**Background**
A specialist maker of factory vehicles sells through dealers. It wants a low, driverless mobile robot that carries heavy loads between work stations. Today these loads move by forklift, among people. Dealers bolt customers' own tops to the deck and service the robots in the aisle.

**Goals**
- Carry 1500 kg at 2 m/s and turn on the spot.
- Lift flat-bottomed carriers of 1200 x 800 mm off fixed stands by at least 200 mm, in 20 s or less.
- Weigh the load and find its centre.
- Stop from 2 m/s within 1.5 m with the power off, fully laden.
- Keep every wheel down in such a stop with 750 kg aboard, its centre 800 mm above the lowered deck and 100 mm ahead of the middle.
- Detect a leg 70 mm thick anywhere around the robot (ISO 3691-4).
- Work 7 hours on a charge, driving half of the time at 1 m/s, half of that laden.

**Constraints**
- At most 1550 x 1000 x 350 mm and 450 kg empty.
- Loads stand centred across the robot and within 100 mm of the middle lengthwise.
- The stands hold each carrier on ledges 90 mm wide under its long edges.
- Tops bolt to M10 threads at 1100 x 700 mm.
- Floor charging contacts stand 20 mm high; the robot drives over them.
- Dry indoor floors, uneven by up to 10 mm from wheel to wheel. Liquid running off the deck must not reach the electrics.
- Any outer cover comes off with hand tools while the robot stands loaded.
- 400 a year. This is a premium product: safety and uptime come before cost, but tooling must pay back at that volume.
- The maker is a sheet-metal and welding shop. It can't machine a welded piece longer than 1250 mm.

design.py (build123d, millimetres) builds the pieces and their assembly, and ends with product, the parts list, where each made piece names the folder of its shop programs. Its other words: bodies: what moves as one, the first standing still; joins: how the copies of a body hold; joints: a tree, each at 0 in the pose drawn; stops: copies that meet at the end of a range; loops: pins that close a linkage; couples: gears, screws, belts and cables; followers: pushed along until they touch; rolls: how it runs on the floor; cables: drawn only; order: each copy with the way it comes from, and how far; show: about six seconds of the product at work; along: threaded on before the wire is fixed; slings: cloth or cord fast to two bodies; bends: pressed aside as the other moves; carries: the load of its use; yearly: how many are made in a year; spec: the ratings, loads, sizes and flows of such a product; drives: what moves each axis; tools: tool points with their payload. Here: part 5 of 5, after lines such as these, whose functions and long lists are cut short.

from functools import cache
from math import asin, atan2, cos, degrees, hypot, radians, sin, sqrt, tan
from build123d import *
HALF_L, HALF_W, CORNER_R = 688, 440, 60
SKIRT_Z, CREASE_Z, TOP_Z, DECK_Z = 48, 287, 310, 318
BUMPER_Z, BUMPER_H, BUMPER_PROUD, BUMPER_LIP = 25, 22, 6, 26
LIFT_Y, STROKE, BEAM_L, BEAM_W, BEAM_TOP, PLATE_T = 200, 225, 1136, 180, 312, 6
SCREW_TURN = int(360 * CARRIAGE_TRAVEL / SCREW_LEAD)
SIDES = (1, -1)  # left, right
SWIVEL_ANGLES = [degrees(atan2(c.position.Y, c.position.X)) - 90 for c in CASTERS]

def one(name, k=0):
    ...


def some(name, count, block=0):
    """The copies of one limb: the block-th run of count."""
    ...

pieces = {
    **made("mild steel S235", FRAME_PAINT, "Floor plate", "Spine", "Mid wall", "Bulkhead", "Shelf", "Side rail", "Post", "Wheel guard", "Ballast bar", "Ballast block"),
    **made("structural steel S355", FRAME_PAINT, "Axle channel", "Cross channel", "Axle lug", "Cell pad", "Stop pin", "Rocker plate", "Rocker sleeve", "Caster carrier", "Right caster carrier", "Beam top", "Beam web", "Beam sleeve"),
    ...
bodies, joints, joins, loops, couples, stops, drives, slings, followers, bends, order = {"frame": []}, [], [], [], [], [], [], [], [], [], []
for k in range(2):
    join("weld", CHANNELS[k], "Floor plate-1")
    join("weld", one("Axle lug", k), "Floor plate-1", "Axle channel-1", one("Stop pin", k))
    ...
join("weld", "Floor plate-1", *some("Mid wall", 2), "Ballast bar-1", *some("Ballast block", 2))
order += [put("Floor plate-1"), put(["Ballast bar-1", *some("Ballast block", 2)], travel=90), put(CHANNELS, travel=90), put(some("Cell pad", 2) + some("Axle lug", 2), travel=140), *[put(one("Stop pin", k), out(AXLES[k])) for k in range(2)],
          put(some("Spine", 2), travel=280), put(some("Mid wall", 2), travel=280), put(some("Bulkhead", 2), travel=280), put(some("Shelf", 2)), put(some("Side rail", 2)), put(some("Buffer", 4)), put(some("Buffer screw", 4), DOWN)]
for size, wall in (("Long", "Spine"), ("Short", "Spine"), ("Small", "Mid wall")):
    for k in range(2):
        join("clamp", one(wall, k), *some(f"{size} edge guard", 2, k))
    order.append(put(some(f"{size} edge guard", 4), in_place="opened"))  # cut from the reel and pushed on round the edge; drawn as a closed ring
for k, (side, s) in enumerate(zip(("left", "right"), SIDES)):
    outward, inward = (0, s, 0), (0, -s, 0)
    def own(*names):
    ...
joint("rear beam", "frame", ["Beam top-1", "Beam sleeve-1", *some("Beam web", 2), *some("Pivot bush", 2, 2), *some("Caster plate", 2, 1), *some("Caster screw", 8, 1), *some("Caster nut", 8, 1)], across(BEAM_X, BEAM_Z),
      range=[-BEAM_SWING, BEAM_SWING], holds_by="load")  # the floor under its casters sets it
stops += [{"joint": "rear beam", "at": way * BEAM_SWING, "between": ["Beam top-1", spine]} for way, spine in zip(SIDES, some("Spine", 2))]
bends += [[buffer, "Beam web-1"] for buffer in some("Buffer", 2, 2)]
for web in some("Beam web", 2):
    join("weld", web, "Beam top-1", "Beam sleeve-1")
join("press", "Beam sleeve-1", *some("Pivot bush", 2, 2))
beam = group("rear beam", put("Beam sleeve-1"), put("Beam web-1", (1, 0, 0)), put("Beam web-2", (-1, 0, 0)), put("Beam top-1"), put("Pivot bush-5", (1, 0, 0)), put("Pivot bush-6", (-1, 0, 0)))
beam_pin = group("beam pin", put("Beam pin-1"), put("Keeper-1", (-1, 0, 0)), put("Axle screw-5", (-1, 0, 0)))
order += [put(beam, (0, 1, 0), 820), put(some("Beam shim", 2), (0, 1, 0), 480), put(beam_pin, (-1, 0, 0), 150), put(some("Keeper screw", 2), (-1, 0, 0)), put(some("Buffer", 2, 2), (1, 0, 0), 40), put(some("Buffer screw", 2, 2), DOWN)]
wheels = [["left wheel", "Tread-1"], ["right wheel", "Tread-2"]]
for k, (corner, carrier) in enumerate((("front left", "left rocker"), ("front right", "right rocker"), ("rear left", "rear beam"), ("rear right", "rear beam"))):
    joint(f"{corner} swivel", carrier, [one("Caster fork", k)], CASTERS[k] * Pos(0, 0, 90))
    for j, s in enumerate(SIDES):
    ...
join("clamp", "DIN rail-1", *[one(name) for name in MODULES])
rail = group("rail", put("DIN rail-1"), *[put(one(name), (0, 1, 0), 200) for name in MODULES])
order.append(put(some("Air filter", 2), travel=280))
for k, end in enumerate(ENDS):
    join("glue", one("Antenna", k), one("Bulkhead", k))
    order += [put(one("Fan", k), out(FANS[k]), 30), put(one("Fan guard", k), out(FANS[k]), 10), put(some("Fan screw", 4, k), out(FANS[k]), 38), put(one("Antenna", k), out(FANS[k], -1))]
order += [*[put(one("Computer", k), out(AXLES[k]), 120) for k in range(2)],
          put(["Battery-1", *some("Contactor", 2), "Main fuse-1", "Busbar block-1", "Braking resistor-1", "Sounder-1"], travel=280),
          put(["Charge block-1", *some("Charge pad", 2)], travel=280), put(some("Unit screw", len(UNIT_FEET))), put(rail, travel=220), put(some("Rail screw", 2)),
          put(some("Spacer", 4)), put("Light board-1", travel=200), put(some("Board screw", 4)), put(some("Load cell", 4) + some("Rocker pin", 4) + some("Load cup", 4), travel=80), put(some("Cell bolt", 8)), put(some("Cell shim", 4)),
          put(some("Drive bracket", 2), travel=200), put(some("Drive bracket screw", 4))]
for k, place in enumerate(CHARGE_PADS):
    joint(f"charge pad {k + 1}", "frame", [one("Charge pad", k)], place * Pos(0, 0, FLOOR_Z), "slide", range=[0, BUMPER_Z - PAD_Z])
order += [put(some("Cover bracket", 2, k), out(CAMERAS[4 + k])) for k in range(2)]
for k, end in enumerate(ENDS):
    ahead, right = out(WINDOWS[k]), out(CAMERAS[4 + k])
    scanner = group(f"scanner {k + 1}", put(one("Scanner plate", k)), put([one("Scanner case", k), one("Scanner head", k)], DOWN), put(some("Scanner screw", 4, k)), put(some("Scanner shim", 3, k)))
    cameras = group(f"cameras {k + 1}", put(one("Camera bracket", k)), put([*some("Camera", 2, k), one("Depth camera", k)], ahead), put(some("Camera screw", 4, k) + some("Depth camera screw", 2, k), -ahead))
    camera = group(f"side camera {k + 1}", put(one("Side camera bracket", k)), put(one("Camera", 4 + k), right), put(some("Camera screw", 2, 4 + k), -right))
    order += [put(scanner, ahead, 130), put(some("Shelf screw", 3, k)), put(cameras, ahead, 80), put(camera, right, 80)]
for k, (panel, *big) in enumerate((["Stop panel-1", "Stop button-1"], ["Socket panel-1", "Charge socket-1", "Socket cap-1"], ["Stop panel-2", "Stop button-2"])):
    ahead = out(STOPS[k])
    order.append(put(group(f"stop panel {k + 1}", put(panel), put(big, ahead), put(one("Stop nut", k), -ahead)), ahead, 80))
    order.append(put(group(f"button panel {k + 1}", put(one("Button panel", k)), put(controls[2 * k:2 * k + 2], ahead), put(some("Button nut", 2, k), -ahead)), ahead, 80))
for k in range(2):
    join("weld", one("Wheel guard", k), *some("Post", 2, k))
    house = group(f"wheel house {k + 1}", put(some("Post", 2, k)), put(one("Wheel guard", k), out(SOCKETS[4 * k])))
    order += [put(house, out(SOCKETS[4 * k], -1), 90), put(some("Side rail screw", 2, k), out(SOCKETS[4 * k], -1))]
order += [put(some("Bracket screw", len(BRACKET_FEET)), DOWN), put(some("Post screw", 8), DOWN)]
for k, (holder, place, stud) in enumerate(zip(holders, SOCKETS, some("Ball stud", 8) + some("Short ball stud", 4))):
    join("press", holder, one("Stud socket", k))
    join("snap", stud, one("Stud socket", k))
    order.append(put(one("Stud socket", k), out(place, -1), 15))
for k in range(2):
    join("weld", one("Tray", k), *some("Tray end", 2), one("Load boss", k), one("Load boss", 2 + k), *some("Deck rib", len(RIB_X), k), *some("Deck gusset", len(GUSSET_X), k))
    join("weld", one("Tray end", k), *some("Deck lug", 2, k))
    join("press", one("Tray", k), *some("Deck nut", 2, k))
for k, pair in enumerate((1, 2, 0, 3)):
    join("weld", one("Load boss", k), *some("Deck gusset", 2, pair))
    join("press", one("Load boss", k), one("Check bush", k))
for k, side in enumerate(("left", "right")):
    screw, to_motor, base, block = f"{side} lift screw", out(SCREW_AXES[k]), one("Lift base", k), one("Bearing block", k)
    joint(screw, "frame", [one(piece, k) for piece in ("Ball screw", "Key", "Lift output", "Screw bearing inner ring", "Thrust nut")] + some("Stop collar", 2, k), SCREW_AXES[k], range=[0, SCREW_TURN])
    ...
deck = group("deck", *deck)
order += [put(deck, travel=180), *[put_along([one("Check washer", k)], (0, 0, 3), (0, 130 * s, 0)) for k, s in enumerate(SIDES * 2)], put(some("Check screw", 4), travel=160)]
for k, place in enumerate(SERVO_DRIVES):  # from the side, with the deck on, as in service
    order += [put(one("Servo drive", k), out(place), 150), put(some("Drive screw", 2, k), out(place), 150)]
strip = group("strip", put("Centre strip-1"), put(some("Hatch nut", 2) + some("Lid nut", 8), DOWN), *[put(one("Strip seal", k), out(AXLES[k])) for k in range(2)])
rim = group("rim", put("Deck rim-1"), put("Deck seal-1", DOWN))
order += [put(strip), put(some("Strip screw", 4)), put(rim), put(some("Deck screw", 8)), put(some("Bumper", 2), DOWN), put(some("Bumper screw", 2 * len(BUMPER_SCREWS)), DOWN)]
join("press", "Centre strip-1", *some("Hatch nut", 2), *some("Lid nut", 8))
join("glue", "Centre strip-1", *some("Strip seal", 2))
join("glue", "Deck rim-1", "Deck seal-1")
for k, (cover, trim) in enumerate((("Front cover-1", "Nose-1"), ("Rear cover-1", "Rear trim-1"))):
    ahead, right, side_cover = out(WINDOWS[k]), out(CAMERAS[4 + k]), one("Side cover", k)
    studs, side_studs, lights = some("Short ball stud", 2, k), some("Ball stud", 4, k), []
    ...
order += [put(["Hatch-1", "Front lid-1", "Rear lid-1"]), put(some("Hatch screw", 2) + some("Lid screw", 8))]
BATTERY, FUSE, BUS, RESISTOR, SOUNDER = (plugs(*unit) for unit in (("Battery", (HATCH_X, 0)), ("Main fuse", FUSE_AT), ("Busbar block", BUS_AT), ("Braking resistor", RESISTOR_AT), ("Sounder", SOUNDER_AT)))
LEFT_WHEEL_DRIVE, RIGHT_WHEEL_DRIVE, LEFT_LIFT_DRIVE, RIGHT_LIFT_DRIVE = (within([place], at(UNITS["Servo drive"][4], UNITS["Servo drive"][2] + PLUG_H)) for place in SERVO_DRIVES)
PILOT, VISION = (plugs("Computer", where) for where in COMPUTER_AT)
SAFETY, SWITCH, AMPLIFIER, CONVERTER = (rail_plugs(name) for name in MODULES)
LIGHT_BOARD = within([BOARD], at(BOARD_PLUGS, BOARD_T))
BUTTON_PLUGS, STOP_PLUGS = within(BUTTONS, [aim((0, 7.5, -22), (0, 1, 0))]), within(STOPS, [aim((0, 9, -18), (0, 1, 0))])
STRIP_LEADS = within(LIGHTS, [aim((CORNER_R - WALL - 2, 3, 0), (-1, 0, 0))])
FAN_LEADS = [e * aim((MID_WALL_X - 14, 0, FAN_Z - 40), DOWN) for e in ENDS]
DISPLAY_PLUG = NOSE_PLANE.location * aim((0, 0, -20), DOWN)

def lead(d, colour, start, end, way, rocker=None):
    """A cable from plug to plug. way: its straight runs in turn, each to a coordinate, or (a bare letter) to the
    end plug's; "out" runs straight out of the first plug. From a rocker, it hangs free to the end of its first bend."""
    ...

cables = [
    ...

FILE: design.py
    lead(5, "yellow", SAFETY[2], LEFT_WHEEL_DRIVE[7], "z225 x150 z150 y370 x z y"),
    lead(5, "yellow", LEFT_WHEEL_DRIVE[4], LEFT_LIFT_DRIVE[4], "y375 x y"),
    lead(5, "yellow", LEFT_LIFT_DRIVE[2], RIGHT_LIFT_DRIVE[1], "y380 x-500 z125 y-370 z x y"),
    lead(5, "yellow", RIGHT_LIFT_DRIVE[3], RIGHT_WHEEL_DRIVE[5], "y-390 x y"),
    # 24 V
    lead(4, "black", CONVERTER[4], SAFETY[5], "z220 y z"),
    lead(4, "black", CONVERTER[6], SWITCH[3], "z220 y z"),
    lead(4, "black", CONVERTER[8], AMPLIFIER[2], "z220 x290 y x z"),
    lead(4, "black", CONVERTER[1], PILOT[10], "z225 y20 x140 z150 y z200 x z"),
    lead(4, "black", CONVERTER[0], VISION[11], "z215 y10 x275 z120 y-85 x-175 y z190 x z"),
    lead(4, "black", LIGHT_BOARD[8], CONVERTER[5], "z140 y90 z185 x255 z215 x y z"),
    # data and controls
    lead(4, "green", SWITCH[2], SAFETY[1], "z220 x y z"),
    lead(4, "green", SWITCH[5], AMPLIFIER[5], "z215 y40 z245 y z"),
    lead(4, "green", SWITCH[0], PILOT[11], "z215 x220 y25 z150 x170 y345 z200 x y z"),
    lead(4, "green", SWITCH[4], VISION[10], "z220 x335 z250 y-75 x z150 y-335 z190 y z"),
    lead(4, "purple", RIGHT_WHEEL_DRIVE[6], PILOT[7], "y-355 z160 y-320 x-235 z125 y330 x z195 y z"),
    lead(4, "purple", BATTERY[6], PILOT[5], "z265 x-230 z150 y335 x z190 y z"),
    lead(4, "purple", LIGHT_BOARD[2], PILOT[3], "z145 x-250 y270 x y300 z200 y z"),
    lead(4, "purple", DISPLAY_PLUG, PILOT[9], "out19 x588 y332 z212 x525 y358 x y z"),
    lead(3, "grey", BUTTON_PLUGS[0], PILOT[6], "z130 x450 y-85 x-245 z150 y330 z185 y x z"),
    lead(3, "grey", BUTTON_PLUGS[4], PILOT[2], "z160 y300 x-355 z185 y x z"),
    lead(3, "grey", BUTTON_PLUGS[3], BATTERY[7], "z140 x610 y105 x410 y85 z260 x10 y x z"),
    # lights, fans and sounder
    lead(3, "white", STRIP_LEADS[0], LIGHT_BOARD[4], "x670 z150 y-275 x225 y-80 z130 x y z"),
    lead(3, "white", STRIP_LEADS[1], LIGHT_BOARD[7], "x670 y280 z150 x175 y75 z130 x y z"),
    lead(3, "white", STRIP_LEADS[2], LIGHT_BOARD[3], "x-670 z145 y275 x-410 y x z"),
    lead(3, "white", STRIP_LEADS[3], LIGHT_BOARD[0], "x-670 z135 y-110 x-410 y x z"),
    lead(3, "black", FAN_LEADS[0], LIGHT_BOARD[6], "z175 x450 y90 x-280 z135 x y z"),
    lead(3, "black", FAN_LEADS[1], LIGHT_BOARD[1], "z130 y x z"),
    lead(3, "black", SOUNDER[0], LIGHT_BOARD[5], "z155 y-175 x140 z135 y-80 x-260 y x z"),
]
LIFTED = {f"{side} lift screw": SCREW_TURN for side in ("left", "right")}
TRAILING = {f"{corner} swivel": (180 - angle) % 360 - 180 for corner, angle in zip(("front left", "front right", "rear left", "rear right"), SWIVEL_ANGLES)}
product = {
    "name": "Autonomous mobile robot, 1500 kg",
    "yearly": 400,
    "pieces": pieces, "bodies": bodies, "joins": joins, "joints": joints, "stops": stops, "loops": loops, "couples": couples, "drives": drives, "slings": slings, "followers": followers, "bends": bends,
    "cables": cables, "order": order,
    "rolls": {"along": [1, 0, 0], "wheels": wheels},
    "tools": [{"on": one("Beam plate", k), "at": [0, s * LIFT_Y, BEAM_TOP], "payload_kg": 750} for k, s in enumerate(SIDES)],
    "carries": [{"on": some("Beam plate", 2), "newtons": 14700}, {"on": ["Deck rim-1"], "newtons": 14700}],  # the one or the other
    "show": [{"move": {"roll": 60, **TRAILING}, "seconds": 0.5}, {"move": {"roll": 500}, "seconds": 1}, {"move": LIFTED, "seconds": 2}, {"light": True, "seconds": 0.3},
             {"move": {"roll": 1100}, "seconds": 1.5}, {"move": dict.fromkeys(LIFTED, 0), "seconds": 1.5}],
    "spec": {"size": [2 * (HALF_L + BUMPER_PROUD), 2 * (HALF_W + BUMPER_PROUD), DECK_Z], "volts": 48, "run_hours": 7,  # driving half of the time, at 1 m/s, and half of that laden
             "grams": 424000},
}
